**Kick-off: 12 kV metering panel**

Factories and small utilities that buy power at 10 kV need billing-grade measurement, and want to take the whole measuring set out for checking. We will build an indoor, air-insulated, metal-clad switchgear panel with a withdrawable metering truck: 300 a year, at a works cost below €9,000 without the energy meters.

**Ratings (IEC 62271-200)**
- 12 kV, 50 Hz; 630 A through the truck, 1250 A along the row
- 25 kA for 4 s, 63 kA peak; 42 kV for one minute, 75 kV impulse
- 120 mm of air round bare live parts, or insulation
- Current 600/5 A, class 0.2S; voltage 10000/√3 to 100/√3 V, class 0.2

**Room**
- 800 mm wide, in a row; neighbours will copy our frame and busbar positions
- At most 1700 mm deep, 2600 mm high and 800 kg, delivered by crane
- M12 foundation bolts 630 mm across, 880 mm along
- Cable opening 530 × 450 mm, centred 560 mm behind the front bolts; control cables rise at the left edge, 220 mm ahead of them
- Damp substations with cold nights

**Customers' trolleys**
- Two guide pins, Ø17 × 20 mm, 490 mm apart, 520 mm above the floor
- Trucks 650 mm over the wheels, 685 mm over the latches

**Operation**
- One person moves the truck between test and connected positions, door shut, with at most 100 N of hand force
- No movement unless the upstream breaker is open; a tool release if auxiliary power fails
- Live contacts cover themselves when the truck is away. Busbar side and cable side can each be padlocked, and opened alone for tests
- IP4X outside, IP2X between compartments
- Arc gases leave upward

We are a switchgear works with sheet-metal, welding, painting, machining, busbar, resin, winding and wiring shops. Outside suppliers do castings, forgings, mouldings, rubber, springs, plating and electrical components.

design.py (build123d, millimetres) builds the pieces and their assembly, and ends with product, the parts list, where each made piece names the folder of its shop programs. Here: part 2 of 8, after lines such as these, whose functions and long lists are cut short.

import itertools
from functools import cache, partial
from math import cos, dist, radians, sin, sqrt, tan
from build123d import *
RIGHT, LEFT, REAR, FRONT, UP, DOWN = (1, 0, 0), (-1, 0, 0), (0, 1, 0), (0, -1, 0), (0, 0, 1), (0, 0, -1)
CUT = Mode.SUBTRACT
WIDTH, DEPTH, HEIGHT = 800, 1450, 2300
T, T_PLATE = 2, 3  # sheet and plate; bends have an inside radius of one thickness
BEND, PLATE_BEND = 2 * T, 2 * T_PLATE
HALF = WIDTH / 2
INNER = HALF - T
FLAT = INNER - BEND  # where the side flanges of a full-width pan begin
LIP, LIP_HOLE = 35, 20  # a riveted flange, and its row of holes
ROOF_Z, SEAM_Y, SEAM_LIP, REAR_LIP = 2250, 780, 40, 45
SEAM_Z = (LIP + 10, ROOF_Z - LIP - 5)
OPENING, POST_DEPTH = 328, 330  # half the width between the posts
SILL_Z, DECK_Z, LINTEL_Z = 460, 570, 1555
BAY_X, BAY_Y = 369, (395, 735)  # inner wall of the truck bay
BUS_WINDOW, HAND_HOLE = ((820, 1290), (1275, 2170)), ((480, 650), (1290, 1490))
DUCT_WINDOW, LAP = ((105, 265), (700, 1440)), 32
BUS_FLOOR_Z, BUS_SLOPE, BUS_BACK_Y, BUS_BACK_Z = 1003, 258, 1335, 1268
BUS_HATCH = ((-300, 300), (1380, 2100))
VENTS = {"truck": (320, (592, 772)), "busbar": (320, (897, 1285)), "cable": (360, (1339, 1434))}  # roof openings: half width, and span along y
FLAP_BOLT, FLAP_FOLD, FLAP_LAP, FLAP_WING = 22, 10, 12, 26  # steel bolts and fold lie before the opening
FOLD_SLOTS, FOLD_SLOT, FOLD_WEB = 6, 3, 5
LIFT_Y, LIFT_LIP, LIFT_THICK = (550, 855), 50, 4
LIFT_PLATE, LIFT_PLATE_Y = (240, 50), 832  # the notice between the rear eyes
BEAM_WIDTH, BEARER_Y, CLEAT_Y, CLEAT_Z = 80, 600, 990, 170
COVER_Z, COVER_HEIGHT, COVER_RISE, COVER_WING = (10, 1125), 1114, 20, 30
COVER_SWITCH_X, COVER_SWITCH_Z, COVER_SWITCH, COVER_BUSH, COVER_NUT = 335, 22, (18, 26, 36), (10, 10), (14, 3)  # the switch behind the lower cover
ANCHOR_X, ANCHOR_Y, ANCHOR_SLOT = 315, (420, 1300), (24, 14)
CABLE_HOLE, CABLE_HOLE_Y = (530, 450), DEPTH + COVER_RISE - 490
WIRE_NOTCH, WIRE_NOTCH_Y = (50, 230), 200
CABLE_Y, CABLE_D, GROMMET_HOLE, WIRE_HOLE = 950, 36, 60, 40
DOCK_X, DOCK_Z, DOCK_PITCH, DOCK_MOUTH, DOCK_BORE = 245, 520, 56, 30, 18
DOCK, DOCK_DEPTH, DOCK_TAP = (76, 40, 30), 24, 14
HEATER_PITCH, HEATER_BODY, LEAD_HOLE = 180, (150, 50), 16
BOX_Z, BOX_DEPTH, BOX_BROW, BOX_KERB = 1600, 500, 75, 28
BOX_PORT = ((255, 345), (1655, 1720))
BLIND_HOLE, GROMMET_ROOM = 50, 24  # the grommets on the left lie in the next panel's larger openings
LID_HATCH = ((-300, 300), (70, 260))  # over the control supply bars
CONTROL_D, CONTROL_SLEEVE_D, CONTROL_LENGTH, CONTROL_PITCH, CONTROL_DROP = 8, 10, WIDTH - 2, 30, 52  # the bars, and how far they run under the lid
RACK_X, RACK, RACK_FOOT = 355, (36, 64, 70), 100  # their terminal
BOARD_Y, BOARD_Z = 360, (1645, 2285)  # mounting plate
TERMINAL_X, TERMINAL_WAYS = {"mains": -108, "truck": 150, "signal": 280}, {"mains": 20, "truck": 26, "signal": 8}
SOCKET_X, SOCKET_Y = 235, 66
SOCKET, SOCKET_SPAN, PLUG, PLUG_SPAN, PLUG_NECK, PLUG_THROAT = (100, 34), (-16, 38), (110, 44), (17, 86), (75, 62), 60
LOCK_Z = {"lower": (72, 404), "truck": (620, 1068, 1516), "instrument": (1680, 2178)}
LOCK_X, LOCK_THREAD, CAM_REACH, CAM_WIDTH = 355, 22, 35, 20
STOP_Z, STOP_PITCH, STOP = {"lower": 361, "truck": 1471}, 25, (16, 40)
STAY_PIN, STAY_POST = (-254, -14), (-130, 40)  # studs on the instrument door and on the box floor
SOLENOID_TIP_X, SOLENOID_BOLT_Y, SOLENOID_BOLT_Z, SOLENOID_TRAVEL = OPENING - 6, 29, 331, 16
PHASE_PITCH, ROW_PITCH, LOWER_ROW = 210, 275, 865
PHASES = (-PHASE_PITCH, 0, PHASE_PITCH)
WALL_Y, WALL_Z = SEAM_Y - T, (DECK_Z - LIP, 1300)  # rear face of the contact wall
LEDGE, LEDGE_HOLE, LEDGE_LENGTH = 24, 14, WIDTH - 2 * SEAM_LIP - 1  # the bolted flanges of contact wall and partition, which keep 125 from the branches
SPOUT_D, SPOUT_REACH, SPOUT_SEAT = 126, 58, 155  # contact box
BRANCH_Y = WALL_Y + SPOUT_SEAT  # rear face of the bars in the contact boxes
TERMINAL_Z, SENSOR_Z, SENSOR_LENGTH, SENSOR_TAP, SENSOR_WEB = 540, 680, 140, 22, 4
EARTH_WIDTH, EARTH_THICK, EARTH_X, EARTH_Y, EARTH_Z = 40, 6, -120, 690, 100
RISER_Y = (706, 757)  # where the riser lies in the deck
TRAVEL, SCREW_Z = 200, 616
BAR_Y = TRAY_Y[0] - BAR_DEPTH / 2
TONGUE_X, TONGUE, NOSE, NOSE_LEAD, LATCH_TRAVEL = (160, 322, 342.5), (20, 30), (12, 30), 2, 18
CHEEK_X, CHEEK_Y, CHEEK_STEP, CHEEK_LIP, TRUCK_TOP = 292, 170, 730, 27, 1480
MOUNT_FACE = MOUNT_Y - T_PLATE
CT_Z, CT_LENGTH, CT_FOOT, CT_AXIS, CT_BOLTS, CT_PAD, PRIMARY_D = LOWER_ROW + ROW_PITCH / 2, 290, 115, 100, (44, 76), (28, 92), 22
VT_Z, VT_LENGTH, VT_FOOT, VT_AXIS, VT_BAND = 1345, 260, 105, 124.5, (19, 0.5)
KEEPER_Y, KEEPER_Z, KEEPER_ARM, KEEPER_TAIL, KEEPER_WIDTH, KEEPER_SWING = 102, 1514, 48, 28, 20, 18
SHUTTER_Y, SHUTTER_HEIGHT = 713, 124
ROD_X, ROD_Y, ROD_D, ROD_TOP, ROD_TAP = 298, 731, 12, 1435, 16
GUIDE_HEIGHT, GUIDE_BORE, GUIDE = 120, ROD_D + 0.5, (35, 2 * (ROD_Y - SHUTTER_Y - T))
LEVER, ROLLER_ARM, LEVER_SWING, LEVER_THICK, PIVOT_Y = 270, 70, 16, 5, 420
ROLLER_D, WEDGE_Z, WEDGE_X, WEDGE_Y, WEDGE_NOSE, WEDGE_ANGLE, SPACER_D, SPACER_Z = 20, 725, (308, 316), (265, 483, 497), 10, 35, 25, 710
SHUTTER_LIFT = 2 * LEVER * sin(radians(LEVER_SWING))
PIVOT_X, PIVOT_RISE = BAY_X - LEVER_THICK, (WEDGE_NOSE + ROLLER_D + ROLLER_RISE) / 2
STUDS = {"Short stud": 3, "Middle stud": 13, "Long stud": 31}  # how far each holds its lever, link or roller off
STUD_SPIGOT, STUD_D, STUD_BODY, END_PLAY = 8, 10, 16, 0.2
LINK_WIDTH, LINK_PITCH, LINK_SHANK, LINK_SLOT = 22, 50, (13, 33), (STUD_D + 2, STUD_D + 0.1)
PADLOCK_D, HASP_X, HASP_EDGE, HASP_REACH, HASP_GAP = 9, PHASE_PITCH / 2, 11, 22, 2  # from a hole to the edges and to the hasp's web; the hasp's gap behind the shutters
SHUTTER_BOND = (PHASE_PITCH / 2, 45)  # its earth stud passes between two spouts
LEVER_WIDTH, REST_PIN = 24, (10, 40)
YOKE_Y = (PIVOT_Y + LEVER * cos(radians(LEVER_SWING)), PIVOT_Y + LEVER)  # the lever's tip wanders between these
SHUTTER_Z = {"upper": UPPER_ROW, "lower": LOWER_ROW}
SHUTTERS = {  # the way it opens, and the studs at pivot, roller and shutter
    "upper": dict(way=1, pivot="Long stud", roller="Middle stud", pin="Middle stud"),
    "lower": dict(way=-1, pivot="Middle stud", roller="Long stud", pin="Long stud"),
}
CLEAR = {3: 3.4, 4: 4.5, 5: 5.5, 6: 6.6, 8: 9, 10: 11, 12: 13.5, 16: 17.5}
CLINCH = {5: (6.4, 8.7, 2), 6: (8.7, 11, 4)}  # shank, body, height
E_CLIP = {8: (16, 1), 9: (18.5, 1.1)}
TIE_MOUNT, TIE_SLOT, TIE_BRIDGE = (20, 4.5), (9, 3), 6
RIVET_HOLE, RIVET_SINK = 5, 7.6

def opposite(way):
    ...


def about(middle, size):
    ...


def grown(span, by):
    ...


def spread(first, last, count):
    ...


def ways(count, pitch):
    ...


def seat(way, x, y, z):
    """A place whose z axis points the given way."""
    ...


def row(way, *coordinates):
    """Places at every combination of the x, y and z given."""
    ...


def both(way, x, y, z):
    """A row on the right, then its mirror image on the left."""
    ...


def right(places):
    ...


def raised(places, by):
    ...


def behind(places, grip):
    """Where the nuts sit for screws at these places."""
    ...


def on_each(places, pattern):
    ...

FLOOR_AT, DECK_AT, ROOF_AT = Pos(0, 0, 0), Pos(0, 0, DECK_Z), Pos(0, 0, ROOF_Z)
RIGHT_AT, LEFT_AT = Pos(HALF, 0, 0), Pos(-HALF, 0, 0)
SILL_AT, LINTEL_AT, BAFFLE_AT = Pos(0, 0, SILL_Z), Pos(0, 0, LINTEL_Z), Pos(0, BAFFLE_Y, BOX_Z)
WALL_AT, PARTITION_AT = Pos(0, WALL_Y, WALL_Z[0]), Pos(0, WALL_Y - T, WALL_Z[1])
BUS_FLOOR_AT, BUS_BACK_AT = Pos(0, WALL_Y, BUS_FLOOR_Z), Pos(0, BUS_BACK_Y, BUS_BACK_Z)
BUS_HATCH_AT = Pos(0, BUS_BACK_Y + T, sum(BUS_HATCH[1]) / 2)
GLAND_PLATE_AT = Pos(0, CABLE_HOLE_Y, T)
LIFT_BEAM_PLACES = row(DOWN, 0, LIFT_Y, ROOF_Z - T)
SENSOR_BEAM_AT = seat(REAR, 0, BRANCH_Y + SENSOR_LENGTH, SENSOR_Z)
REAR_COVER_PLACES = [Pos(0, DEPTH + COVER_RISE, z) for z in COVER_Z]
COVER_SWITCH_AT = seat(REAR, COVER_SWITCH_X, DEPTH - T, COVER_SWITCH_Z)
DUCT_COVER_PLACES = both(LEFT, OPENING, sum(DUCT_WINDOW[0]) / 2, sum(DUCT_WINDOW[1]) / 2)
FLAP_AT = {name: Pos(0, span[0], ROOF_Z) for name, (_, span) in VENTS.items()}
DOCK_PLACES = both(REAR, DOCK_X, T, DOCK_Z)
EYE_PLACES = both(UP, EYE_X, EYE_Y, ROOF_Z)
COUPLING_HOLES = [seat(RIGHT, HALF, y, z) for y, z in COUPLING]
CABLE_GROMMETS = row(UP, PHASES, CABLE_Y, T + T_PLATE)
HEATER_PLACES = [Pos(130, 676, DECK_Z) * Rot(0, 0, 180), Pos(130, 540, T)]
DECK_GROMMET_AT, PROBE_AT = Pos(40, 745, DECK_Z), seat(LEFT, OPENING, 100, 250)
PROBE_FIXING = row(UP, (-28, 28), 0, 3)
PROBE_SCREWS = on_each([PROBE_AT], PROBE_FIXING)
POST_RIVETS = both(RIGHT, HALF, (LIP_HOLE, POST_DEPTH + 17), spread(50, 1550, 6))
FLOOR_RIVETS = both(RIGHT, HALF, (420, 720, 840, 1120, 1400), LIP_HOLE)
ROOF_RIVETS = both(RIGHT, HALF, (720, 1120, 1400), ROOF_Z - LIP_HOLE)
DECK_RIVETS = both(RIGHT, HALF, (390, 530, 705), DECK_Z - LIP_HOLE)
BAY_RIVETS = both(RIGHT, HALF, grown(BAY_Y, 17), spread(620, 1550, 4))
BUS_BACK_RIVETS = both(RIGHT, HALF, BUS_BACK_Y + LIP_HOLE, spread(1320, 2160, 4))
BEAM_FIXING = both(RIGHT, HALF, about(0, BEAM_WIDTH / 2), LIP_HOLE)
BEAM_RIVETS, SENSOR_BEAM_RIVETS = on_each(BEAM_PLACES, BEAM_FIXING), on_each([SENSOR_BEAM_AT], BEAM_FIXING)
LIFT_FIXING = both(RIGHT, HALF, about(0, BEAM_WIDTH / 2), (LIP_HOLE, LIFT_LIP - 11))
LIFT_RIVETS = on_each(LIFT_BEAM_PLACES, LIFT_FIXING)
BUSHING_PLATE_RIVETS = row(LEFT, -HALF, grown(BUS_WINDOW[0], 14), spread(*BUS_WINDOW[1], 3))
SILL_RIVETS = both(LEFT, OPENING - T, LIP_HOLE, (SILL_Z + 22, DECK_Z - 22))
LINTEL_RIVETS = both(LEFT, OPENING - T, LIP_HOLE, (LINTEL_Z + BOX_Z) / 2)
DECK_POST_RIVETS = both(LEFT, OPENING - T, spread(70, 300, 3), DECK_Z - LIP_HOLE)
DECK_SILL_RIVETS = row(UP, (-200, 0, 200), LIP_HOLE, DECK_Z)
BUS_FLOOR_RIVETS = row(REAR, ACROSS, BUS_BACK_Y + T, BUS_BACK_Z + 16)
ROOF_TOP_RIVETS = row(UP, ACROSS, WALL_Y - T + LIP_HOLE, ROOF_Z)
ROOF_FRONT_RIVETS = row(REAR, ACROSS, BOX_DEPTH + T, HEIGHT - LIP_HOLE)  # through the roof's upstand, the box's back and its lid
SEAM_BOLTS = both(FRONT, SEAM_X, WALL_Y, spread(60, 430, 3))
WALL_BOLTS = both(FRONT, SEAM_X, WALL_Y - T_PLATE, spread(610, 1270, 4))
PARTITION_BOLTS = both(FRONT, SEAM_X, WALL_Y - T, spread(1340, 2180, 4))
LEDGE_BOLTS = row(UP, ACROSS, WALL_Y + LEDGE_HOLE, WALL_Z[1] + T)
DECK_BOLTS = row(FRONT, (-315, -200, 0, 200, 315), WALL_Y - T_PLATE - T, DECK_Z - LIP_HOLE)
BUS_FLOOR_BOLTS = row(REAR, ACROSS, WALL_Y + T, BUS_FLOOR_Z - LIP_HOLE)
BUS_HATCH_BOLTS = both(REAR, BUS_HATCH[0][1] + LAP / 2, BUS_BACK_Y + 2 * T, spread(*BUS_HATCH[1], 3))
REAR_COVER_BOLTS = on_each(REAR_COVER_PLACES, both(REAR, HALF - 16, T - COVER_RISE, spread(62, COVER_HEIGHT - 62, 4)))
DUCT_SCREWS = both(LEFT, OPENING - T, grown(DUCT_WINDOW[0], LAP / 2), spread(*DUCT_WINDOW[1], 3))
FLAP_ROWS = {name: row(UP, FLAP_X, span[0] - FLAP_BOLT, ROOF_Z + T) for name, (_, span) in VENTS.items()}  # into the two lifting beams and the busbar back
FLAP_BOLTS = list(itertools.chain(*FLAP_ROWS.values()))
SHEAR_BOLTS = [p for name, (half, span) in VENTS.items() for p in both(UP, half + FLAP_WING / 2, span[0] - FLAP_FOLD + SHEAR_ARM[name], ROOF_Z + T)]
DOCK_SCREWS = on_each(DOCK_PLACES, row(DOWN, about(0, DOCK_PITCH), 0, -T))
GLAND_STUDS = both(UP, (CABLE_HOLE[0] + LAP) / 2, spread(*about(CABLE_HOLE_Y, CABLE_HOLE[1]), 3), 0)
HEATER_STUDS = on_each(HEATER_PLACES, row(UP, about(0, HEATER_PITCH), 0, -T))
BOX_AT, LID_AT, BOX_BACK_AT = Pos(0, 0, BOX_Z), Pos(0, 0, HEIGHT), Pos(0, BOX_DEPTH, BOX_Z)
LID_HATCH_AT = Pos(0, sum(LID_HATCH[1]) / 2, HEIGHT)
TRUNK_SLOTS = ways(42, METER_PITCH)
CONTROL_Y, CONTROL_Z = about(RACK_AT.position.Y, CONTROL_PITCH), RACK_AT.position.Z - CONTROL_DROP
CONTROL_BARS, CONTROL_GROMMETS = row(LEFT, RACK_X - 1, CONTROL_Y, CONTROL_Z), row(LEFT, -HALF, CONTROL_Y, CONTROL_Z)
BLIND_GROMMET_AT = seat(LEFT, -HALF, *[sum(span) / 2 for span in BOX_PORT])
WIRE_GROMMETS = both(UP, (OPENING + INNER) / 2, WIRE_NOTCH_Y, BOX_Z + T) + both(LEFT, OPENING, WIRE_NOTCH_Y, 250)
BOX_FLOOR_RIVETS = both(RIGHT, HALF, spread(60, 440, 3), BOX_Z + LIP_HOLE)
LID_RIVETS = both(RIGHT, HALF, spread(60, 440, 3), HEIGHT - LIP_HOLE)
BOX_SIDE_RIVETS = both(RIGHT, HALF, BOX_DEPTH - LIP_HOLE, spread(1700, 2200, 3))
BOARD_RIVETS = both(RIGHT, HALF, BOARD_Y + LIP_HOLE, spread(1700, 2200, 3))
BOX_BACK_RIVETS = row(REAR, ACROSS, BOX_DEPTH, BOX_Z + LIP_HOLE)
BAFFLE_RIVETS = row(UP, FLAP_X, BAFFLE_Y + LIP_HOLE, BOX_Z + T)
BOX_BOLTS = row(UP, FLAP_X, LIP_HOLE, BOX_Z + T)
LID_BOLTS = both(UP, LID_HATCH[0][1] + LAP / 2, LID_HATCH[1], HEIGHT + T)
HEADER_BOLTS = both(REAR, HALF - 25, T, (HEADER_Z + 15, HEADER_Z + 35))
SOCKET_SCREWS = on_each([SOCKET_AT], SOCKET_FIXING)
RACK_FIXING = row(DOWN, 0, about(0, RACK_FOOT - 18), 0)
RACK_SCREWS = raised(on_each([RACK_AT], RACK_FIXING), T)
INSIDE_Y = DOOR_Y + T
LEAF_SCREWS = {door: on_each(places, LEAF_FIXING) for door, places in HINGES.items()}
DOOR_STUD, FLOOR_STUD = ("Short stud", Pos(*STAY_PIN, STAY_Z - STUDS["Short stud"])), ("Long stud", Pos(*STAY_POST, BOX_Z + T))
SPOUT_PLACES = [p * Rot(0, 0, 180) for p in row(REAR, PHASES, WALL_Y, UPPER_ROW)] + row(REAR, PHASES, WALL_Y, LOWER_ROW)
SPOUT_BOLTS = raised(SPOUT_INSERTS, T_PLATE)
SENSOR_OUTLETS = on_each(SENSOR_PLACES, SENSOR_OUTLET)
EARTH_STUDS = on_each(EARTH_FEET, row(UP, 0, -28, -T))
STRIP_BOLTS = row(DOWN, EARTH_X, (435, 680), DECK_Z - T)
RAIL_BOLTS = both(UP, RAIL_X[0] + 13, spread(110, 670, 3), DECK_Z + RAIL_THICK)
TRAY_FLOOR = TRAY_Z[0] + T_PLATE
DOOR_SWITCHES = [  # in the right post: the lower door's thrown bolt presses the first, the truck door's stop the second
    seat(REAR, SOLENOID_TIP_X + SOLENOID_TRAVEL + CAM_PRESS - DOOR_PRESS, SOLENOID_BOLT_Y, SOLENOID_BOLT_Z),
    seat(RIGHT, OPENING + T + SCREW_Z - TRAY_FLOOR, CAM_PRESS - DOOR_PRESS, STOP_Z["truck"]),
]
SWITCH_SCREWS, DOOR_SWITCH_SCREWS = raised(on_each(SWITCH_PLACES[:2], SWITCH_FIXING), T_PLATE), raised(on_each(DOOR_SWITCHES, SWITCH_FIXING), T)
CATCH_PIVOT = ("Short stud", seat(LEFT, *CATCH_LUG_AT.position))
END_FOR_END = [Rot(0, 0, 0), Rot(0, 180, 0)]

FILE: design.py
KEEPER_AT = seat(RIGHT, OPENING - STUDS["Middle stud"] - LEVER_THICK, KEEPER_Y, KEEPER_Z)
KEEPER_PIVOT, KEEPER_STOP = (("Middle stud", seat(LEFT, OPENING, p.position.Y, p.position.Z))
                             for p in (KEEPER_AT, KEEPER_AT * Rot(0, 0, KEEPER_SWING) * Pos(KEEPER_TAIL, (KEEPER_WIDTH + STUD_D) / 2)))
KEEPER_ROLLER = ("Short stud", seat(LEFT, KEEPER_AT.position.X, KEEPER_Y - KEEPER_ARM, KEEPER_Z))
KEEPER_ROLLER_AT = KEEPER_ROLLER[1] * Pos(0, 0, STUDS["Short stud"])
WEDGE_PLACES = [Pos(x, WEDGE_Y[0], WEDGE_Z) for x in (WEDGE_X[0], -WEDGE_X[1])]
WEDGE_SPACERS = both(RIGHT, CHEEK_X, (300, 400), SPACER_Z)
WEDGE_BOLTS = behind(WEDGE_SPACERS, T_PLATE)


def linkage(name, hand):
    """The places of one shutter's lever, roller, link and five studs, shut; hand is 1 on the right and -1 on the left."""
    s = SHUTTERS[name]
    outward, inward = (hand, 0, 0), (-hand, 0, 0)
    along = Vector(0, cos(radians(LEVER_SWING)), -s["way"] * sin(radians(LEVER_SWING)))
    pivot = Vector(0, PIVOT_Y, WEDGE_Z + s["way"] * PIVOT_RISE)
    roller, tip = pivot + along * ROLLER_ARM, pivot + along * LEVER
    lever_x = PIVOT_X - STUDS[s["pivot"]] - LEVER_THICK / 2
    link_x = lever_x + STUDS["Short stud"] + LEVER_THICK
    low, high = row(outward, hand * (link_x - LEVER_THICK / 2 - STUDS[s["pin"]]), ROD_Y, about(SHUTTER_Z[name], LINK_PITCH))
    roller_stud = seat(inward, hand * (lever_x - LEVER_THICK / 2), roller.Y, roller.Z)
    return dict(
        lever=Plane((hand * lever_x, pivot.Y, pivot.Z), x_dir=along, z_dir=RIGHT).location,
        link=seat(RIGHT, hand * (link_x + END_PLAY / 2), sum(YOKE_Y) / 2, tip.Z),
        wheel=roller_stud * Pos(0, 0, STUDS[s["roller"]]),
        pivot=(s["pivot"], seat(inward, hand * PIVOT_X, pivot.Y, pivot.Z)),
        roller=(s["roller"], roller_stud),
        tip=("Short stud", seat(outward, hand * (lever_x + LEVER_THICK / 2), tip.Y, tip.Z)),
        low=(s["pin"], low),
        high=(s["pin"], high),
    )


def clip_on(stud):
    return stud[1] * Pos(0, 0, STUDS[stud[0]] + LEVER_THICK + END_PLAY)


# Shutters
HANDS = {"right": 1, "left": -1}
LINKAGES = {(name, side): linkage(name, hand) for name in SHUTTERS for side, hand in HANDS.items()}
ALL_STUDS = [gear[role] for gear in LINKAGES.values() for role in ("pivot", "roller", "tip", "low", "high")] + [DOOR_STUD, FLOOR_STUD, KEEPER_PIVOT, KEEPER_STOP, KEEPER_ROLLER, CATCH_PIVOT]
SHUTTER_X = LINKAGES["upper", "right"]["low"][1].position.X
SHUTTER_AT = {name: Pos(0, SHUTTER_Y, z) * turn for (name, z), turn in zip(SHUTTER_Z.items(), END_FOR_END)}
HASP_AT, HASP_RISE = Pos(HASP_X, WALL_Y - T_PLATE, CT_Z), (ROW_PITCH - SHUTTER_HEIGHT) / 2 + HASP_EDGE
GUIDES = {name: both(UP, ROD_X, ROD_Y, z) for name, z in SHUTTER_Z.items()}
GUIDE_FIXING = [seat(FRONT, 11 * k, SHUTTER_Y - ROD_Y, 40 * k) for k in (-1, 1)]
GUIDE_SCREWS = {name: on_each(places, GUIDE_FIXING) for name, places in GUIDES.items()}
ROD_PLACES = both(UP, ROD_X, ROD_Y, DECK_Z)
ROD_STOP_Z = (SHUTTER_Z["lower"] + GUIDE_HEIGHT / 2, SHUTTER_Z["upper"] - GUIDE_HEIGHT / 2 - E_CLIP[9][1])
ROD_CLIPS = both(UP, ROD_X, ROD_Y, ROD_STOP_Z)
SHUTTER_SPRINGS = {"lower": ROD_PLACES, "upper": both(DOWN, ROD_X, ROD_Y, ROD_TOP)}
ROD_BRACKETS = both(UP, ROD_X, ROD_Y, ROD_TOP)
ROD_BOLTS = behind(ROD_PLACES, T) + raised(ROD_BRACKETS, T_PLATE)
BRACKET_BOLTS = on_each(ROD_BRACKETS, row(FRONT, (-12, 12), WALL_Y - T - T_PLATE - ROD_Y, 26))
SHUTTER_SPRING_LENGTH = SHUTTER_Z["lower"] - GUIDE_HEIGHT / 2 - DECK_Z
SHUTTER_BONDS = {name: at * seat(REAR, SHUTTER_BOND[0], T, SHUTTER_BOND[1]) for name, at in SHUTTER_AT.items()}
WALL_BONDS = {name: at * seat(FRONT, -SHUTTER_BOND[0], WALL_Y - T_PLATE - SHUTTER_Y, SHUTTER_BOND[1] + round(SHUTTER_LIFT / 2)) for name, at in SHUTTER_AT.items()}
PIVOT_PLATES = both(LEFT, BAY_X, PIVOT_Y, WEDGE_Z)
PIVOT_FIXING = row(DOWN, (0, 60), (-60, 60), -T)
PIVOT_BOLTS = on_each(PIVOT_PLATES, PIVOT_FIXING)
REST_Y = PIVOT_Y + PIVOT_RISE / tan(radians(LEVER_SWING)) - (LEVER_WIDTH + REST_PIN[0]) / 2 / sin(radians(LEVER_SWING))
REST_PINS = both(LEFT, BAY_X, REST_Y, WEDGE_Z)  # the levers close on these while the truck is out


def mounts(name, sheet, bundle, face, along, *coordinates):
    """Places for cable ties on a face of a sheet, for a bundle of that diameter; several are numbered."""
    places = [Plane(p.position, x_dir=along, z_dir=face).location for p in row(face, *coordinates)]
    return {f"{name} {n}" if places[1:] else name: (sheet, place, bundle) for n, place in enumerate(places, 1)}


# Ways of the wires. Skins and partitions stay closed and get stuck-on mounts; inner plates get bridges.
DUCT_TIE_Z, RISING_TIE_Z, BOX_FLOOR_Z, LOCK_CABLE_Z = spread(750, 1390, 3), (840, 950), BOX_Z + T, 457
TIE_MOUNTS = {
    **mounts("CT", "CT plate-1", 16, FRONT, LEFT, [x - 15 for x in PHASES], MOUNT_FACE, CT_Z),
    **mounts("VT", "VT plate-1", 10, FRONT, LEFT, [x - 15 for x in PHASES], MOUNT_FACE, VT_Z),
    **mounts("tail", "Box floor-1", 18, UP, REAR, TERMINAL_X["truck"] - 24, 255, BOX_FLOOR_Z),
    **mounts("loom", "Box floor-1", 18, UP, FRONT, -290, (225, 80), BOX_FLOOR_Z),
    **mounts("hinge", "Instrument door-1", 18, REAR, UP, -315, INSIDE_Y, 1840),
    **mounts("door", "Instrument door-1", 18, REAR, RIGHT, -220, INSIDE_Y, 1895),
    **mounts("mains", "Box floor-1", 18, UP, RIGHT, -220, 230, BOX_FLOOR_Z),
    **mounts("left duct", "Left front side-1", 18, RIGHT, UP, -INNER, WIRE_NOTCH_Y, DUCT_TIE_Z),
    **mounts("left post", "Left post-1", 13, RIGHT, UP, -OPENING, WIRE_NOTCH_Y, 120),
    **mounts("heaters", "Floor-1", 13, UP, REAR, -95, 400, T),
    **mounts("kerb", "Floor-1", 7, UP, FRONT, -280, 110, T),
    **mounts("lower hinge", "Lower door-1", 7, REAR, UP, -300, INSIDE_Y, 400),
    **mounts("lower door", "Lower door-1", 7, REAR, RIGHT, spread(-200, 100, 3), INSIDE_Y, LOCK_CABLE_Z),
    **mounts("signal", "Box floor-1", 15, UP, REAR, TERMINAL_X["signal"] - 22, 250, BOX_FLOOR_Z),
    **mounts("right duct", "Right front side-1", 15, LEFT, UP, INNER, WIRE_NOTCH_Y, DUCT_TIE_Z),
    **mounts("right post", "Right post-1", 12, LEFT, UP, OPENING, WIRE_NOTCH_Y, 120),
    **mounts("floor", "Floor-1", 11, UP, REAR, 345, spread(480, 1060, 3), T),
    **mounts("side", "Right rear side-1", 8, LEFT, UP, INNER, 1140, (200, 540)),
    **mounts("rear", "Floor-1", 6, UP, REAR, 345, 1240, T),
}
TIE_BRIDGES = {
    **mounts("tray", "Tray-1", 6, UP, FRONT, 150, (230, 130), TRAY_FLOOR),
    **mounts("switches", "CT plate-1", 10, FRONT, UP, PHASE_PITCH / 2, MOUNT_FACE, RISING_TIE_Z),
    **mounts("blocking", "CT plate-1", 6, FRONT, UP, -PHASE_PITCH / 2, MOUNT_FACE, RISING_TIE_Z),
    **mounts("CT gap", "CT plate-1", 16, FRONT, LEFT, about(0, PHASE_PITCH), MOUNT_FACE, CT_Z),
    **mounts("VT gap", "VT plate-1", 10, FRONT, LEFT, about(0, PHASE_PITCH), MOUNT_FACE, VT_Z),
    **mounts("cheek", "Left cheek-1", 20, RIGHT, UP, T_PLATE - CHEEK_X, 33, spread(1110, 1410, 4)),
    **mounts("beam", "Sensor beam-1", 8, REAR, RIGHT, [x + 60 for x in ways(5, PHASE_PITCH / 2)], BRANCH_Y + SENSOR_LENGTH + SENSOR_WEB, SENSOR_Z + 18),
    **mounts("bars", "Instrument plate-1", 6, FRONT, UP, TRUNK_SLOTS[-2], BOARD_Y, spread(1860, 2100, 3)),
}
TIES = TIE_MOUNTS | TIE_BRIDGES


# ---------------------------------------------------------------- Sketches and features


def outline(corners, radius=0):
    with BuildSketch() as sketch:
        with BuildLine():
            Polyline(*corners, close=True)
        make_face()
        if radius:
            fillet(sketch.vertices(), radius)
    return sketch.sketch


def window(us, vs, radius=0):
    return outline([(us[0], vs[0]), (us[1], vs[0]), (us[1], vs[1]), (us[0], vs[1])], radius)


def centred(size, radius=0, middle=(0, 0)):
    return window(about(middle[0], size[0]), about(middle[1], size[1]), radius)


def discs(d, *middles):
    with BuildSketch() as sketch:
        with Locations(*middles or [(0, 0)]):
            Circle(d / 2)
    return sketch.sketch


def slots(length, width, *middles, turn=0):
    with BuildSketch() as sketch:
        with Locations(*middles):
            SlotOverall(length, width, rotation=turn)
    return sketch.sketch


def hexagons(flats, *middles, turn=0):
    with BuildSketch() as sketch:
        with Locations(*middles or [(0, 0)]):
            RegularPolygon(flats / 2, 6, major_radius=False, rotation=turn)
    return sketch.sketch


def folded(path, t=T, radius=None):
    """The section of a folded sheet. The path runs along the face that is outside at the first bend; radius: one inside radius, or a list of them."""
    radii = radius if isinstance(radius, list) else [radius or t] * len(path)
    points = [Vector(p) for p in path]
    ways = [(b - a).normalized() for a, b in zip(points, points[1:])]
    turns = [1 if a.cross(b).Z > 0 else -1 for a, b in zip(ways, ways[1:])]
    into = [Vector(-w.Y, w.X) * turns[0] for w in ways]
    with BuildSketch() as sketch:
        with BuildLine():
            for depth in (0, t):
                last = points[0] + into[0] * depth
                for k, turn in enumerate(turns):
                    a, b = ways[k : k + 2]
                    half = radians(a.get_angle(b)) / 2
                    r = radii[k] + (t - depth if turn == turns[0] else depth)
                    corner = points[k + 1] + (into[k] + into[k + 1]).normalized() * (depth / cos(half))
                    start, end = corner - a * (r * tan(half)), corner + b * (r * tan(half))
                    Line(last, start)
                    ThreePointArc(start, corner + (b - a).normalized() * (r / cos(half) - r), end)
                    last = end
                Line(last, points[-1] + into[-1] * depth)
            Line(points[0], points[0] + into[0] * t)
            Line(points[-1], points[-1] + into[-1] * t)
        make_face()
    return sketch.sketch


def prism(way, span, sketch, mode=Mode.ADD):
    """Extrudes a sketch over a span along a way. The sketch is drawn in the other two of x, y and z."""
    plane = Plane.YZ if way[0] else Plane.XZ if way[1] else Plane.XY
    extrude(Pos(Vector(way) * span[0]) * (plane * sketch), span[1] - span[0], dir=way, mode=mode)


def block(xs, ys, zs, mode=Mode.ADD):
    prism(UP, zs, window(xs, ys), mode)


def turned(profile, mode=Mode.ADD):
    """Revolves a profile of (radius, z) about z."""
    revolve(Plane.XZ * outline(profile), Axis.Z, mode=mode)


def flange(edge, place, span, way, height=LIP, t=T, level=0):
    """Folds a flange toward way on the edge that faces edge; place is the coordinate of its outer face."""
    across = Vector([abs(v) for v in edge])
    along = Vector([1 - abs(a) - abs(b) for a, b in zip(edge, way)])
    plane = Plane(across * place + along * span[0] + Vector(way) * level, x_dir=edge, z_dir=Vector(edge).cross(Vector(way)))
    extrude(plane * folded([(-3 * t, 0), (0, 0), (0, height)], t), span[1] - span[0], dir=along)


def pan(way, us, vs, lips=(LIP,) * 4, t=T):
    """A sheet of these outer sizes; lips are the flanges at the two ends of us, then of vs."""
    spans = [(s[0] + 2 * t * bool(a), s[1] - 2 * t * bool(b)) for s, a, b in ((us, *lips[:2]), (vs, *lips[2:]))]
    prism(way, (0, t), window(*spans))
    u, v = [axis for axis, used in zip((RIGHT, REAR, UP), way) if not used]
    for edge, place, span, height in zip((opposite(u), u, opposite(v), v), (*us, *vs), (spans[1], spans[1], spans[0], spans[0]), lips):
        if height:
            flange(edge, place, span, way, height, t)


def drill(places, d, at=Location(), span=(-9, 0)):
    """Holes under fasteners at these places, in a piece that stands at at."""
    with Locations(*[at.inverse() * p * Pos(0, 0, sum(span) / 2) for p in places]):
        Cylinder(d / 2, span[1] - span[0], mode=CUT)


def countersink(places, at):
    """Holes for flush rivets, which let the panels stand side by side."""
    with Locations(*[at.inverse() * p for p in places]):
        CounterSinkHole(RIVET_HOLE / 2, RIVET_SINK / 2, 2 * T, 90)


def tie_bridges(sheet, at, t=T_PLATE):
    """Two slots for each cable tie on that sheet."""
    for on, place, _ in TIE_BRIDGES.values():
        if on == sheet:
            extrude(at.inverse() * place * slots(*TIE_SLOT, *[(0, y) for y in about(0, TIE_BRIDGE + TIE_SLOT[1])]), -t, mode=CUT)


def embed(part, places):
    """Leaves the room of a cast-in part free."""
    with Locations(*places):
        add(part, mode=CUT)


def mirrored(part):
    with BuildPart() as other:
        add(part)
        mirror(about=Plane.YZ, mode=Mode.REPLACE)
    return other.part


def flat(sketch, t, way=UP):
    with BuildPart() as plate:
        prism(way, (0, t), sketch)
    return plate.part


def tube(bore, d, length, edge=0):
    with BuildPart() as ring:
        prism(UP, (0, length), discs(d))
        prism(UP, (0, length), discs(bore), CUT)
        if edge:
            chamfer(ring.edges().filter_by(GeomType.CIRCLE), edge)
    return ring.part


def rod_ends(length):
    return [seat(DOWN, 0, 0, 0), seat(UP, 0, 0, length)]


def swept(corners, radius, section, across=None):
    """Bar, rod or wire that is bent at these corners. across: the way of the section's x axis, where the bar starts askew."""
    with BuildPart() as bar:
        with BuildLine() as path:
            FilletPolyline(*corners, radius=radius) if corners[2:] else Line(*corners)
        heading = (Vector(corners[1]) - Vector(corners[0])).normalized()
        start = Plane(corners[0], x_dir=across, z_dir=heading).location if across else seat(tuple(heading), *corners[0])
        sweep(start * section, path.line)
    return bar.part


# ---------------------------------------------------------------- Shell


def make_floor():
    with BuildPart() as floor:
        prism(UP, (0, T), window((-FLAT, FLAT), (BEND, DEPTH - BEND)))
        for edge in (LEFT, RIGHT):
            flange(edge, INNER * edge[0], (POST_DEPTH + LIP, DEPTH - 10), UP)
        flange(FRONT, 0, about(0, 2 * OPENING - 1), UP)
        flange(REAR, DEPTH, about(0, WIDTH - 2 * REAR_LIP - 1), UP)
        prism(UP, (0, T), centred(CABLE_HOLE, 5, (0, CABLE_HOLE_Y)), CUT)
        prism(UP, (0, T), centred(WIRE_NOTCH, 3, (WIRE_NOTCH[0] / 2 - HALF, WIRE_NOTCH_Y)), CUT)
        prism(UP, (0, T), slots(*ANCHOR_SLOT, *itertools.product((-ANCHOR_X, ANCHOR_X), ANCHOR_Y), turn=90), CUT)
        drill(FLOOR_RIVETS, RIVET_HOLE, FLOOR_AT)
        drill(GLAND_STUDS + EARTH_STUDS + HEATER_STUDS, 6, FLOOR_AT, (0, T))
        drill([COVER_SWITCH_AT], COVER_BUSH[0] + 0.4, FLOOR_AT, (0, T))
    return floor.part


@cache
def make_right_front_side():
    with BuildPart() as side:
        rear = SEAM_Y - BEND
        prism(LEFT, (0, T), outline([(0, 0), (rear, 0), (rear, ROOF_Z), (BOX_DEPTH, ROOF_Z), (BOX_DEPTH, BOX_Z), (0, BOX_Z)]))
        flange(REAR, SEAM_Y, SEAM_Z, LEFT, SEAM_LIP)
        prism(LEFT, (0, T), window(*HAND_HOLE, 10), CUT)
        prism(LEFT, (0, T), centred((3 * EARTH_THICK, EARTH_WIDTH + 6), 3, (EARTH_Y, EARTH_Z)), CUT)  # for the earth link
        countersink(right(POST_RIVETS + FLOOR_RIVETS + ROOF_RIVETS + DECK_RIVETS + BAY_RIVETS + BEAM_RIVETS + LIFT_RIVETS), RIGHT_AT)
        drill(right(SEAM_BOLTS + WALL_BOLTS + PARTITION_BOLTS), CLEAR[8], RIGHT_AT)
        drill(COUPLING_HOLES, CLEAR[10], RIGHT_AT)
    return side.part


def make_left_front_side():
    return mirrored(make_right_front_side())


@cache
def make_right_rear_side():
    with BuildPart() as side:
        prism(LEFT, (0, T), window((SEAM_Y + BEND, DEPTH - BEND), (0, ROOF_Z)))
        for edge, y, (low, high), lip in ((FRONT, SEAM_Y, SEAM_Z, SEAM_LIP), (REAR, DEPTH, (0, ROOF_Z), REAR_LIP)):
            for span in ((low, COVER_Z[1] - T), (COVER_Z[1] + T, high)):  # a slit at half height keeps the long folds straight
                flange(edge, y, span, LEFT, lip)
        prism(LEFT, (0, T), window(*BUS_WINDOW, 10), CUT)  # the next panel's bushing plate closes it
        countersink(right(FLOOR_RIVETS + ROOF_RIVETS + BUS_BACK_RIVETS + BEAM_RIVETS + SENSOR_BEAM_RIVETS + LIFT_RIVETS), RIGHT_AT)
        drill(right(SEAM_BOLTS + WALL_BOLTS + PARTITION_BOLTS), CLEAR[8], RIGHT_AT)
        drill(COUPLING_HOLES, CLEAR[10], RIGHT_AT)
        drill(right(REAR_COVER_BOLTS), CLINCH[6][0], RIGHT_AT)
    return side.part


def make_left_rear_side():
    with BuildPart() as side:
        add(mirrored(make_right_rear_side()))
        countersink(BUSHING_PLATE_RIVETS, LEFT_AT)
    return side.part


@cache
def post():
    """With the side sheet it makes a box column, which is also the wire duct."""
    with BuildPart() as column:
        inner = OPENING - HALF
        prism(UP, (T, BOX_Z), folded([(-T, LIP), (-T, 0), (inner, 0), (inner, POST_DEPTH), (-2 * T, POST_DEPTH), (-2 * T, POST_DEPTH + 30)]))
        prism(RIGHT, (inner, inner + T), window(*DUCT_WINDOW, 10), CUT)
        drill(right(POST_RIVETS + SILL_RIVETS + LINTEL_RIVETS + DECK_POST_RIVETS), RIVET_HOLE, RIGHT_AT)
        drill(right(DUCT_SCREWS), CLINCH[6][0], RIGHT_AT)
        drill(right(WIRE_GROMMETS), WIRE_HOLE, RIGHT_AT, (-T, 0))
    return column.part


def cam_slots(heights):
    """The lock cams pass through these while they point up."""
    length = CAM_REACH + CAM_WIDTH / 2 + 4
    prism(REAR, (0, T), slots(length, CAM_WIDTH + 6, *[(LOCK_X - HALF, z + CAM_REACH + 2 - length / 2) for z in heights], turn=90), CUT)


def make_right_post():
    with BuildPart() as column:
        add(post())
        prism(RIGHT, (OPENING - HALF, OPENING - HALF + T), centred((NOSE[0] + 0.4, NOSE[1] + 3), 0, (BAR_Y, SCREW_Z)), CUT)
        cam_slots(LOCK_Z["lower"] + LOCK_Z["truck"])
        drill(row(LEFT, OPENING, SOLENOID_BOLT_Y, SOLENOID_BOLT_Z), 12, RIGHT_AT)
        drill(PROBE_SCREWS, 4, RIGHT_AT)
        drill(DOOR_SWITCH_SCREWS, CLEAR[4], RIGHT_AT)
        prism(REAR, (0, T), discs(10, (DOOR_SWITCHES[1].position.X - HALF, STOP_Z["truck"])), CUT)
        drill([KEEPER_PIVOT[1], KEEPER_STOP[1]], STUD_SPIGOT, RIGHT_AT)
    return column.part


def make_left_post():
    with BuildPart() as column:
        add(mirrored(post()))
        prism(LEFT, (OPENING - HALF, OPENING - HALF + T), centred((NOSE[0] + 0.4, NOSE[1] + 3), 0, (BAR_Y, SCREW_Z)), CUT)
        drill(LEAF_SCREWS["lower"] + LEAF_SCREWS["truck"], CLINCH[5][0], LEFT_AT)
    return column.part

@cache
def make_right_bay_wall():
    """Its two ends are folded to the side sheet, so the hand hole opens into a closed box and not into the truck's bay."""
    (front, rear), face, ends = BAY_Y, BAY_X + T - HALF, (DECK_Z + T, BOX_Z - T)
    inside, depth = grown(BAY_Y, -T - END_PLAY), INNER - BAY_X - END_PLAY
    with BuildPart() as wall:
        prism(UP, ends, folded([(-T, front - 30), (-T, front + T), (face, front + T), (face, rear - T), (-T, rear - T), (-T, rear + 30)]))
        for edge, z in zip((DOWN, UP), ends):
            level = edge[2] * z
            prism(edge, (level - BEND, level), window((face - T, face + T), BAY_Y), CUT)
            flange(edge, z, grown(BAY_Y, -BEND), RIGHT, depth, level=face - T)
            prism(edge, (level - T, level), window((face + T, face - T + depth), inside))
        drill(right(BAY_RIVETS), RIVET_HOLE, RIGHT_AT)
        drill(right(PIVOT_BOLTS), CLEAR[6], RIGHT_AT)
    return wall.part


def make_left_bay_wall():
    return mirrored(make_right_bay_wall())


def make_sill():
    with BuildPart() as sill:
        pan(REAR, (-OPENING, OPENING), (0, DECK_Z - T - SILL_Z))
        drill(SILL_RIVETS + DECK_SILL_RIVETS, RIVET_HOLE, SILL_AT)
        drill(DOCK_PLACES, DOCK_MOUTH, SILL_AT)
        drill(DOCK_SCREWS, CLEAR[6], SILL_AT)
    return sill.part


DOCK_FIXING = row(DOWN, about(0, DOCK_PITCH), 0, 0)


def make_docking_block():
    """Takes a guide pin of the transfer trolley. It is blind, as the cable compartment lies behind it."""
    with BuildPart() as dock:
        prism(UP, (0, DOCK[2]), centred(DOCK))
        turned([(0, 0), (DOCK_MOUTH / 2, 0), (DOCK_BORE / 2, (DOCK_MOUTH - DOCK_BORE) / 2), (DOCK_BORE / 2, DOCK_DEPTH), (0, DOCK_DEPTH)], CUT)
        drill(DOCK_FIXING, 6, span=(-DOCK_TAP, 0))
    return dock.part


def make_lintel():
    with BuildPart() as lintel:
        pan(REAR, (-OPENING, OPENING), (0, BOX_Z - LINTEL_Z))
        drill(LINTEL_RIVETS, RIVET_HOLE, LINTEL_AT)
        drill(BOX_BOLTS, CLINCH[6][0], LINTEL_AT)
    return lintel.part


def make_deck():
    """The floor of the truck bay."""
    with BuildPart() as deck:
        narrow, step, rear = OPENING - BEND, POST_DEPTH + 2, WALL_Y - T_PLATE
        edge_line = [(narrow, BEND), (narrow, step), (FLAT, step), (FLAT, rear - BEND)]
        prism(DOWN, (0, T), outline(edge_line + [(-x, y) for x, y in reversed(edge_line)]))
        gap = about(BEARER_Y, BEAM_WIDTH + 6)
        for edge in (LEFT, RIGHT):
            flange(edge, OPENING * edge[0], (LIP + 5, POST_DEPTH - 5), DOWN)
            flange(edge, INNER * edge[0], (POST_DEPTH + LIP, gap[0]), DOWN)
            flange(edge, INNER * edge[0], (gap[1], rear - 10), DOWN)
        flange(REAR, rear, about(0, WIDTH - 2 * REAR_LIP), DOWN)
        drill(DECK_RIVETS + DECK_POST_RIVETS + DECK_SILL_RIVETS, RIVET_HOLE, DECK_AT)
        prism(DOWN, (0, T), window(about(EARTH_X, EARTH_WIDTH + 4), grown(RISER_Y, 2), 2), CUT)  # the riser meets the earth strip, copper on copper
        drill(RAIL_BOLTS, CLEAR[8], DECK_AT)
        drill(DECK_BOLTS + STRIP_BOLTS + ROD_BOLTS, CLEAR[6], DECK_AT)
        drill(HEATER_STUDS, 6, DECK_AT, (0, T))
        drill([DECK_GROMMET_AT], LEAD_HOLE, DECK_AT)
    return deck.part


def channel(t):
    with BuildPart() as beam:
        pan(UP, (-INNER, INNER), about(0, BEAM_WIDTH), t=t)
        drill(BEAM_FIXING, RIVET_HOLE)
        drill(row(UP, PHASES, 0, t), CLEAR[10])
    return beam.part


def make_cross_beam():
    """Bears the deck, the cable cleats and the seam of the rear covers."""
    return channel(T)


def make_sensor_beam():
    """Through the sensor posts it bears the cable bars in a short circuit."""
    with BuildPart() as beam:
        add(channel(SENSOR_WEB))
        drill(SENSOR_OUTLETS, 18, SENSOR_BEAM_AT, (0, SENSOR_WEB))
        tie_bridges("Sensor beam-1", SENSOR_BEAM_AT, SENSOR_WEB)
    return beam.part


def make_lifting_beam():
    """Takes two eye bolts' pull into the side sheets, and struts them against the slings."""
    with BuildPart() as beam:
        pan(UP, (-INNER, INNER), about(0, BEAM_WIDTH), (LIFT_LIP, LIFT_LIP, LIP, LIP), LIFT_THICK)
        drill(LIFT_FIXING, RIVET_HOLE)
        drill(EYE_PLACES, CLEAR[16], LIFT_BEAM_PLACES[0])
        drill(FLAP_ROWS["truck"], 6, LIFT_BEAM_PLACES[0])
    return beam.part


def make_contact_wall():
    """Stainless, so that no magnetic ring closes round a phase."""
    top = WALL_Z[1] - WALL_Z[0]
    with BuildPart() as wall:
        prism(FRONT, (0, T_PLATE), window((-FLAT, FLAT), (0, top - PLATE_BEND)))
        flange(UP, top, about(0, LEDGE_LENGTH), REAR, LEDGE + T_PLATE, T_PLATE, -T_PLATE)
        drill(SPOUT_PLACES, SPOUT_D + 2, WALL_AT)
        drill(SPOUT_BOLTS + WALL_BOLTS, CLEAR[8], WALL_AT)
        drill([*DECK_BOLTS, *BUS_FLOOR_BOLTS, *LEDGE_BOLTS, *WALL_BONDS.values()], 6, WALL_AT)
    return wall.part


def make_upper_partition():
    with BuildPart() as partition:
        pan(REAR, (-FLAT, FLAT), (BEND, ROOF_Z - T - WALL_Z[1]), (0, 0, 0, LIP))
        flange(DOWN, 0, about(0, LEDGE_LENGTH), REAR, LEDGE + T)
        drill(PARTITION_BOLTS, CLEAR[8], PARTITION_AT)
        drill(BRACKET_BOLTS + LEDGE_BOLTS, CLEAR[6], PARTITION_AT)
        drill(ROOF_TOP_RIVETS, RIVET_HOLE, PARTITION_AT)
    return partition.part


def make_busbar_floor():
    with BuildPart() as floor:
        back = BUS_BACK_Y - T - WALL_Y
        prism(RIGHT, about(0, 2 * INNER - 2), folded([(0, -LIP), (0, 0), (back - BUS_SLOPE, 0), (back, BUS_SLOPE), (back, BUS_SLOPE + 40)]))
        for edge in (LEFT, RIGHT):
            prism(edge, (HALF - SEAM_LIP - 2, HALF), window((0, 3 * T), (-LIP, 0)), CUT)
        drill(BUS_FLOOR_BOLTS, CLEAR[6], BUS_FLOOR_AT)
        drill(BUS_FLOOR_RIVETS, RIVET_HOLE, BUS_FLOOR_AT)
    return floor.part


def make_busbar_back():
    """Behind it the cable compartment vents to the roof."""
    with BuildPart() as back:
        top = ROOF_Z - T - BUS_BACK_Z
        prism(REAR, (0, T), window((-FLAT, FLAT), (0, top - BEND)))
        for edge in (LEFT, RIGHT):
            flange(edge, INNER * edge[0], (0, SEAM_Z[1] - BUS_BACK_Z), REAR)
        flange(UP, top, (-FLAT, FLAT), FRONT, level=-T)
        prism(REAR, (0, T), window(BUS_HATCH[0], [z - BUS_BACK_Z for z in BUS_HATCH[1]], 10), CUT)
        drill(BUS_BACK_RIVETS + BUS_FLOOR_RIVETS, RIVET_HOLE, BUS_BACK_AT)
        drill(BUS_HATCH_BOLTS + FLAP_ROWS["cable"], CLINCH[6][0], BUS_BACK_AT)
    return back.part


def hatch(opening, way, bolts, at, lap=(LAP, LAP), t=T):
    with BuildPart() as cover:
        prism(way, (0, t), centred([span[1] - span[0] + 2 * over for span, over in zip(opening, lap)], 5))
        drill(bolts, CLEAR[6], at)
    return cover.part


def make_busbar_hatch():
    return hatch(BUS_HATCH, REAR, BUS_HATCH_BOLTS, BUS_HATCH_AT)


def make_duct_cover():
    return hatch(DUCT_WINDOW, UP, DUCT_SCREWS, DUCT_COVER_PLACES[0])


def make_roof():
    """Over the lifting beams it runs flat to the side sheets. Its front edge stands up behind the instrument box, and is riveted from outside."""
    first, second = (about(y, BEAM_WIDTH) for y in LIFT_Y)
    with BuildPart() as roof:
        prism(DOWN, (0, T), window((-FLAT, FLAT), (BOX_DEPTH + BEND, DEPTH - BEND)))
        flange(FRONT, BOX_DEPTH, (-FLAT, FLAT), UP, REAR_LIP, level=-T)
        for edge, span in itertools.product((LEFT, RIGHT), ((first[1], second[0]), (second[1], DEPTH - 10))):
            flange(edge, INNER * edge[0], span, DOWN)
        for span in (first, second):
            prism(DOWN, (0, T), window((-INNER, INNER), grown(span, -T)))
        flange(REAR, DEPTH, about(0, WIDTH - 2 * REAR_LIP - 1), DOWN)
        for half, span in VENTS.values():
            prism(DOWN, (0, T), window((-half, half), span, 10), CUT)
        drill(ROOF_RIVETS + ROOF_TOP_RIVETS + ROOF_FRONT_RIVETS, RIVET_HOLE, ROOF_AT)
        drill(FLAP_BOLTS, CLEAR[6], ROOF_AT)
        drill(SHEAR_BOLTS, 3, ROOF_AT)
        drill(EYE_PLACES, CLEAR[16], ROOF_AT)
    return roof.part


def flap(vent):
    """The weakest wall. An arc breaks its two nylon bolts and folds it open along the row of slots: at 2 kPa over the truck, 1.5 over the busbars, 4.5 over the cables."""
    half, (front, rear) = VENTS[vent]
    width = 2 * (half + FLAP_WING)
    pitch = (width - FOLD_WEB) / FOLD_SLOTS
    with BuildPart() as cover:
        prism(UP, (0, T), window(about(0, width), grown((-FLAP_BOLT, rear - front), FLAP_LAP), 5))
        prism(UP, (0, T), slots(pitch - FOLD_WEB, FOLD_SLOT, *[(x, -FLAP_FOLD) for x in ways(FOLD_SLOTS, pitch)]), CUT)
        drill(FLAP_ROWS[vent], CLEAR[6], FLAP_AT[vent])
        drill(SHEAR_BOLTS, CLEAR[3], FLAP_AT[vent])
    return cover.part


def make_truck_flap():
    return flap("truck")


def make_busbar_flap():
    return flap("busbar")


def make_cable_flap():
    return flap("cable")


def make_lifting_plate():
    """Forbids lifting the panel with the truck in the test position."""
    return flat(centred(LIFT_PLATE, 2), 1)


def make_rear_cover():
    with BuildPart() as cover:
        foot = INNER - COVER_WING
        crown = foot - COVER_RISE + T
        half = [(INNER, -COVER_RISE), (foot, -COVER_RISE), (crown, -T)]
        prism(UP, (BEND, COVER_HEIGHT - BEND), folded(half + [(-x, y) for x, y in reversed(half)]))
        ears = outline([(crown + 1, -BEND), (foot - 1, -COVER_RISE), (1 - foot, -COVER_RISE), (-crown - 1, -BEND)])
        for edge, place, span in ((DOWN, 0, (0, T)), (UP, COVER_HEIGHT, (COVER_HEIGHT - T, COVER_HEIGHT))):
            flange(edge, place, about(0, 2 * crown - 6), FRONT, COVER_RISE)
            prism(UP, span, ears)
        drill(REAR_COVER_BOLTS, CLEAR[6], REAR_COVER_PLACES[0])
    return cover.part


def make_cover_switch():
    d, length = COVER_BUSH
    with BuildPart() as switch:
        prism(DOWN, (0, COVER_SWITCH[2]), centred(COVER_SWITCH, 2))
        prism(UP, (0, length), discs(d))
        prism(UP, (length, COVER_RISE), discs(6))
        fillet(switch.edges().group_by(Axis.Z)[-1], 1)
    return switch.part


def make_cover_switch_nut():
    flats, height = COVER_NUT
    with BuildPart() as nut:
        prism(UP, (0, height), hexagons(flats))
        prism(UP, (0, height), discs(COVER_BUSH[0]), CUT)
    return nut.part


def make_gland_plate():
    with BuildPart() as plate:
        prism(UP, (0, T_PLATE), centred([size + 2 * LAP for size in CABLE_HOLE], 5))
        drill(CABLE_GROMMETS, GROMMET_HOLE, GLAND_PLATE_AT)
        drill(GLAND_STUDS, CLEAR[6], GLAND_PLATE_AT, (0, 9))
    return plate.part


def make_cable_grommet():
    """A closed cone, which the fitter cuts back to the cable's size."""
    r = GROMMET_HOLE / 2
    with BuildPart() as grommet:
        turned([(0, 45), (9, 45), (r - 2, 3), (r + 5, 3), (r + 5, 0), (r, 0), (r, -T_PLATE), (r + 3, -T_PLATE), (r + 1, -T_PLATE - 1.8), (r - 4, -T_PLATE - 1.8), (r - 4, 2), (7, 43), (0, 43)])
    return grommet.part


def make_cable_cleat():
    """Takes the weight of a power cable off its terminal."""
    reach = CLEAT_Y - CABLE_Y
    with BuildPart() as cleat:
        prism(REAR, about(0, 50), outline([(-38, 0), (38, 0), (38, reach + 12), (16, reach + 28), (-16, reach + 28), (-38, reach + 12)], 3))
        prism(REAR, about(0, 50), discs(CABLE_D, (0, reach)), CUT)
        prism(UP, about(reach, 4), centred((80, 50)), CUT)
        prism(UP, (reach - 2, reach + 26), discs(8, (-28, 0), (28, 0)))
        prism(UP, (0, 20.5), discs(10), CUT)
    return cleat.part


def open_grommet(hole):
    r, lip = hole / 2, hole / 20
    with BuildPart() as grommet:
        turned([(r - 3, 2), (r + 3, 2), (r + 3, 0), (r, 0), (r, -T), (r + lip, -T), (r + lip - 1, -T - 2), (r - 3, -T - 2)])
    return grommet.part


def make_wire_grommet():
    return open_grommet(WIRE_HOLE)


def make_deck_grommet():
    return open_grommet(LEAD_HOLE)


def make_blind_grommet():
    """The fitter pierces its skin for the wires to the next panel."""
    with BuildPart() as grommet:
        add(open_grommet(BLIND_HOLE))
        prism(UP, (0.5, 2), discs(BLIND_HOLE))
    return grommet.part


def make_tie_mount():
    side, height = TIE_MOUNT
    with BuildPart() as mount:
        prism(UP, (0, 1.5), centred((side, side), 2))
        prism(UP, (1.5, height), centred((10, 8)))
        prism(UP, (1.5, height - 1.2), centred((5, 8)), CUT)
    return mount.part


def make_humidity_probe():
    with BuildPart() as probe:
        prism(UP, (0, 3), centred((68, 16), 4))
        prism(UP, (0, 20), centred((44, 60), 3))
        prism(UP, (18, 20), slots(30, 3, *[(0, y) for y in spread(-18, 18, 7)]), CUT)
        drill(PROBE_FIXING, CLEAR[4])
    return probe.part


def make_heater():
    with BuildPart() as heater:
        prism(UP, (0, T_PLATE), centred((HEATER_PITCH + 20, HEATER_BODY[1]), 4))
        prism(UP, (T_PLATE, 22), centred(HEATER_BODY))
        for y in spread(-18, 18, 5):
            prism(UP, (10, 22), centred((HEATER_PITCH, 6), 0, (0, y)), CUT)
        drill(HEATER_STUDS, CLEAR[6], HEATER_PLACES[0], (0, 9))
    return heater.part


# ---------------------------------------------------------------- Instrument box and header


def make_box_floor():
    with BuildPart() as floor:
        pan(UP, (-INNER, INNER), (BEND, BOX_DEPTH - T), (LIP, LIP, 0, LIP))
        flange(FRONT, 0, about(0, 2 * OPENING - 1), UP, BOX_KERB)
        prism(UP, (0, T), discs(STUD_SPIGOT, STAY_POST), CUT)
        prism(UP, (0, T), centred([size + 2 for size in SOCKET], 3, (SOCKET_X, SOCKET_Y)), CUT)
        drill(BOX_FLOOR_RIVETS + BOX_BACK_RIVETS + BAFFLE_RIVETS, RIVET_HOLE, BOX_AT)
        drill(BOX_BOLTS, CLEAR[6], BOX_AT)
        drill(WIRE_GROMMETS, WIRE_HOLE, BOX_AT)
        drill(SOCKET_SCREWS, 4, BOX_AT)
    return floor.part


@cache
def box_side():
    with BuildPart() as side:
        pan(LEFT, (0, BOX_DEPTH), (0, HEIGHT - BOX_Z), (HALF - OPENING, 0, 0, 0))
        countersink(right(BOX_FLOOR_RIVETS + LID_RIVETS + BOX_SIDE_RIVETS + BOARD_RIVETS), RIGHT_AT * BOX_AT)
        drill(HEADER_BOLTS, CLEAR[6], RIGHT_AT * BOX_AT)
        drill(COUPLING_HOLES, CLEAR[10], RIGHT_AT * BOX_AT)
    return side.part


def make_right_box_side():
    with BuildPart() as side:
        add(box_side())
        prism(LEFT, (0, T), window(BOX_PORT[0], [z - BOX_Z for z in BOX_PORT[1]], 20), CUT)
        prism(LEFT, (0, T), discs(GROMMET_ROOM, *[(y, CONTROL_Z - BOX_Z) for y in CONTROL_Y]), CUT)  # for the next panel's control bars
        cam_slots([z - BOX_Z for z in LOCK_Z["instrument"]])
    return side.part


def make_left_box_side():
    with BuildPart() as side:
        add(mirrored(box_side()))
        drill(LEAF_SCREWS["instrument"], CLINCH[5][0], LEFT_AT * BOX_AT)
        drill(CONTROL_GROMMETS, LEAD_HOLE, LEFT_AT * BOX_AT)
        drill([BLIND_GROMMET_AT], BLIND_HOLE, LEFT_AT * BOX_AT)
    return side.part


def make_box_back():
    with BuildPart() as back:
        prism(FRONT, (0, T), window((-FLAT, FLAT), (0, HEIGHT - BOX_Z)))
        for edge in (LEFT, RIGHT):
            flange(edge, INNER * edge[0], grown((0, HEIGHT - BOX_Z), -LIP - 1), FRONT)
        drill(BOX_SIDE_RIVETS + BOX_BACK_RIVETS + ROOF_FRONT_RIVETS, RIVET_HOLE, BOX_BACK_AT)
    return back.part


def make_box_lid():
    with BuildPart() as lid:
        pan(DOWN, (-INNER, INNER), (BEND, BOX_DEPTH - T), (LIP, LIP, 0, LIP))
        flange(FRONT, 0, about(0, 2 * OPENING - 1), DOWN, BOX_BROW)
        prism(DOWN, (0, T), window(*LID_HATCH, 10), CUT)
        drill(LID_RIVETS + ROOF_FRONT_RIVETS, RIVET_HOLE, LID_AT)
        drill(LID_BOLTS, CLINCH[6][0], LID_AT)
        drill(RACK_SCREWS, CLEAR[4], LID_AT)
    return lid.part


def make_lid_hatch():
    return hatch(LID_HATCH, UP, LID_BOLTS, LID_HATCH_AT)


def make_bar_terminal():
    """Each way clamps this panel's bar, that of the panel on the right, and between them a wire."""
    poles = about(0, CONTROL_PITCH)
    with BuildPart() as rack:
        prism(UP, (0, 10), centred((RACK[0], RACK_FOOT), 4))
        prism(UP, (10, RACK[2]), centred(RACK, 3))
        prism(RIGHT, about(0, RACK[0]), discs(CONTROL_D, *[(y, CONTROL_DROP) for y in poles]), CUT)
        screw_wells(about(0, RACK[0] - 14), poles, RACK[2], 8)
        drill(RACK_FIXING, 4, span=(-10, 0))
    return rack.part


def make_control_bar():
    """It reaches into the terminal of the panel on the left."""
    return flat(discs(CONTROL_D), CONTROL_LENGTH)
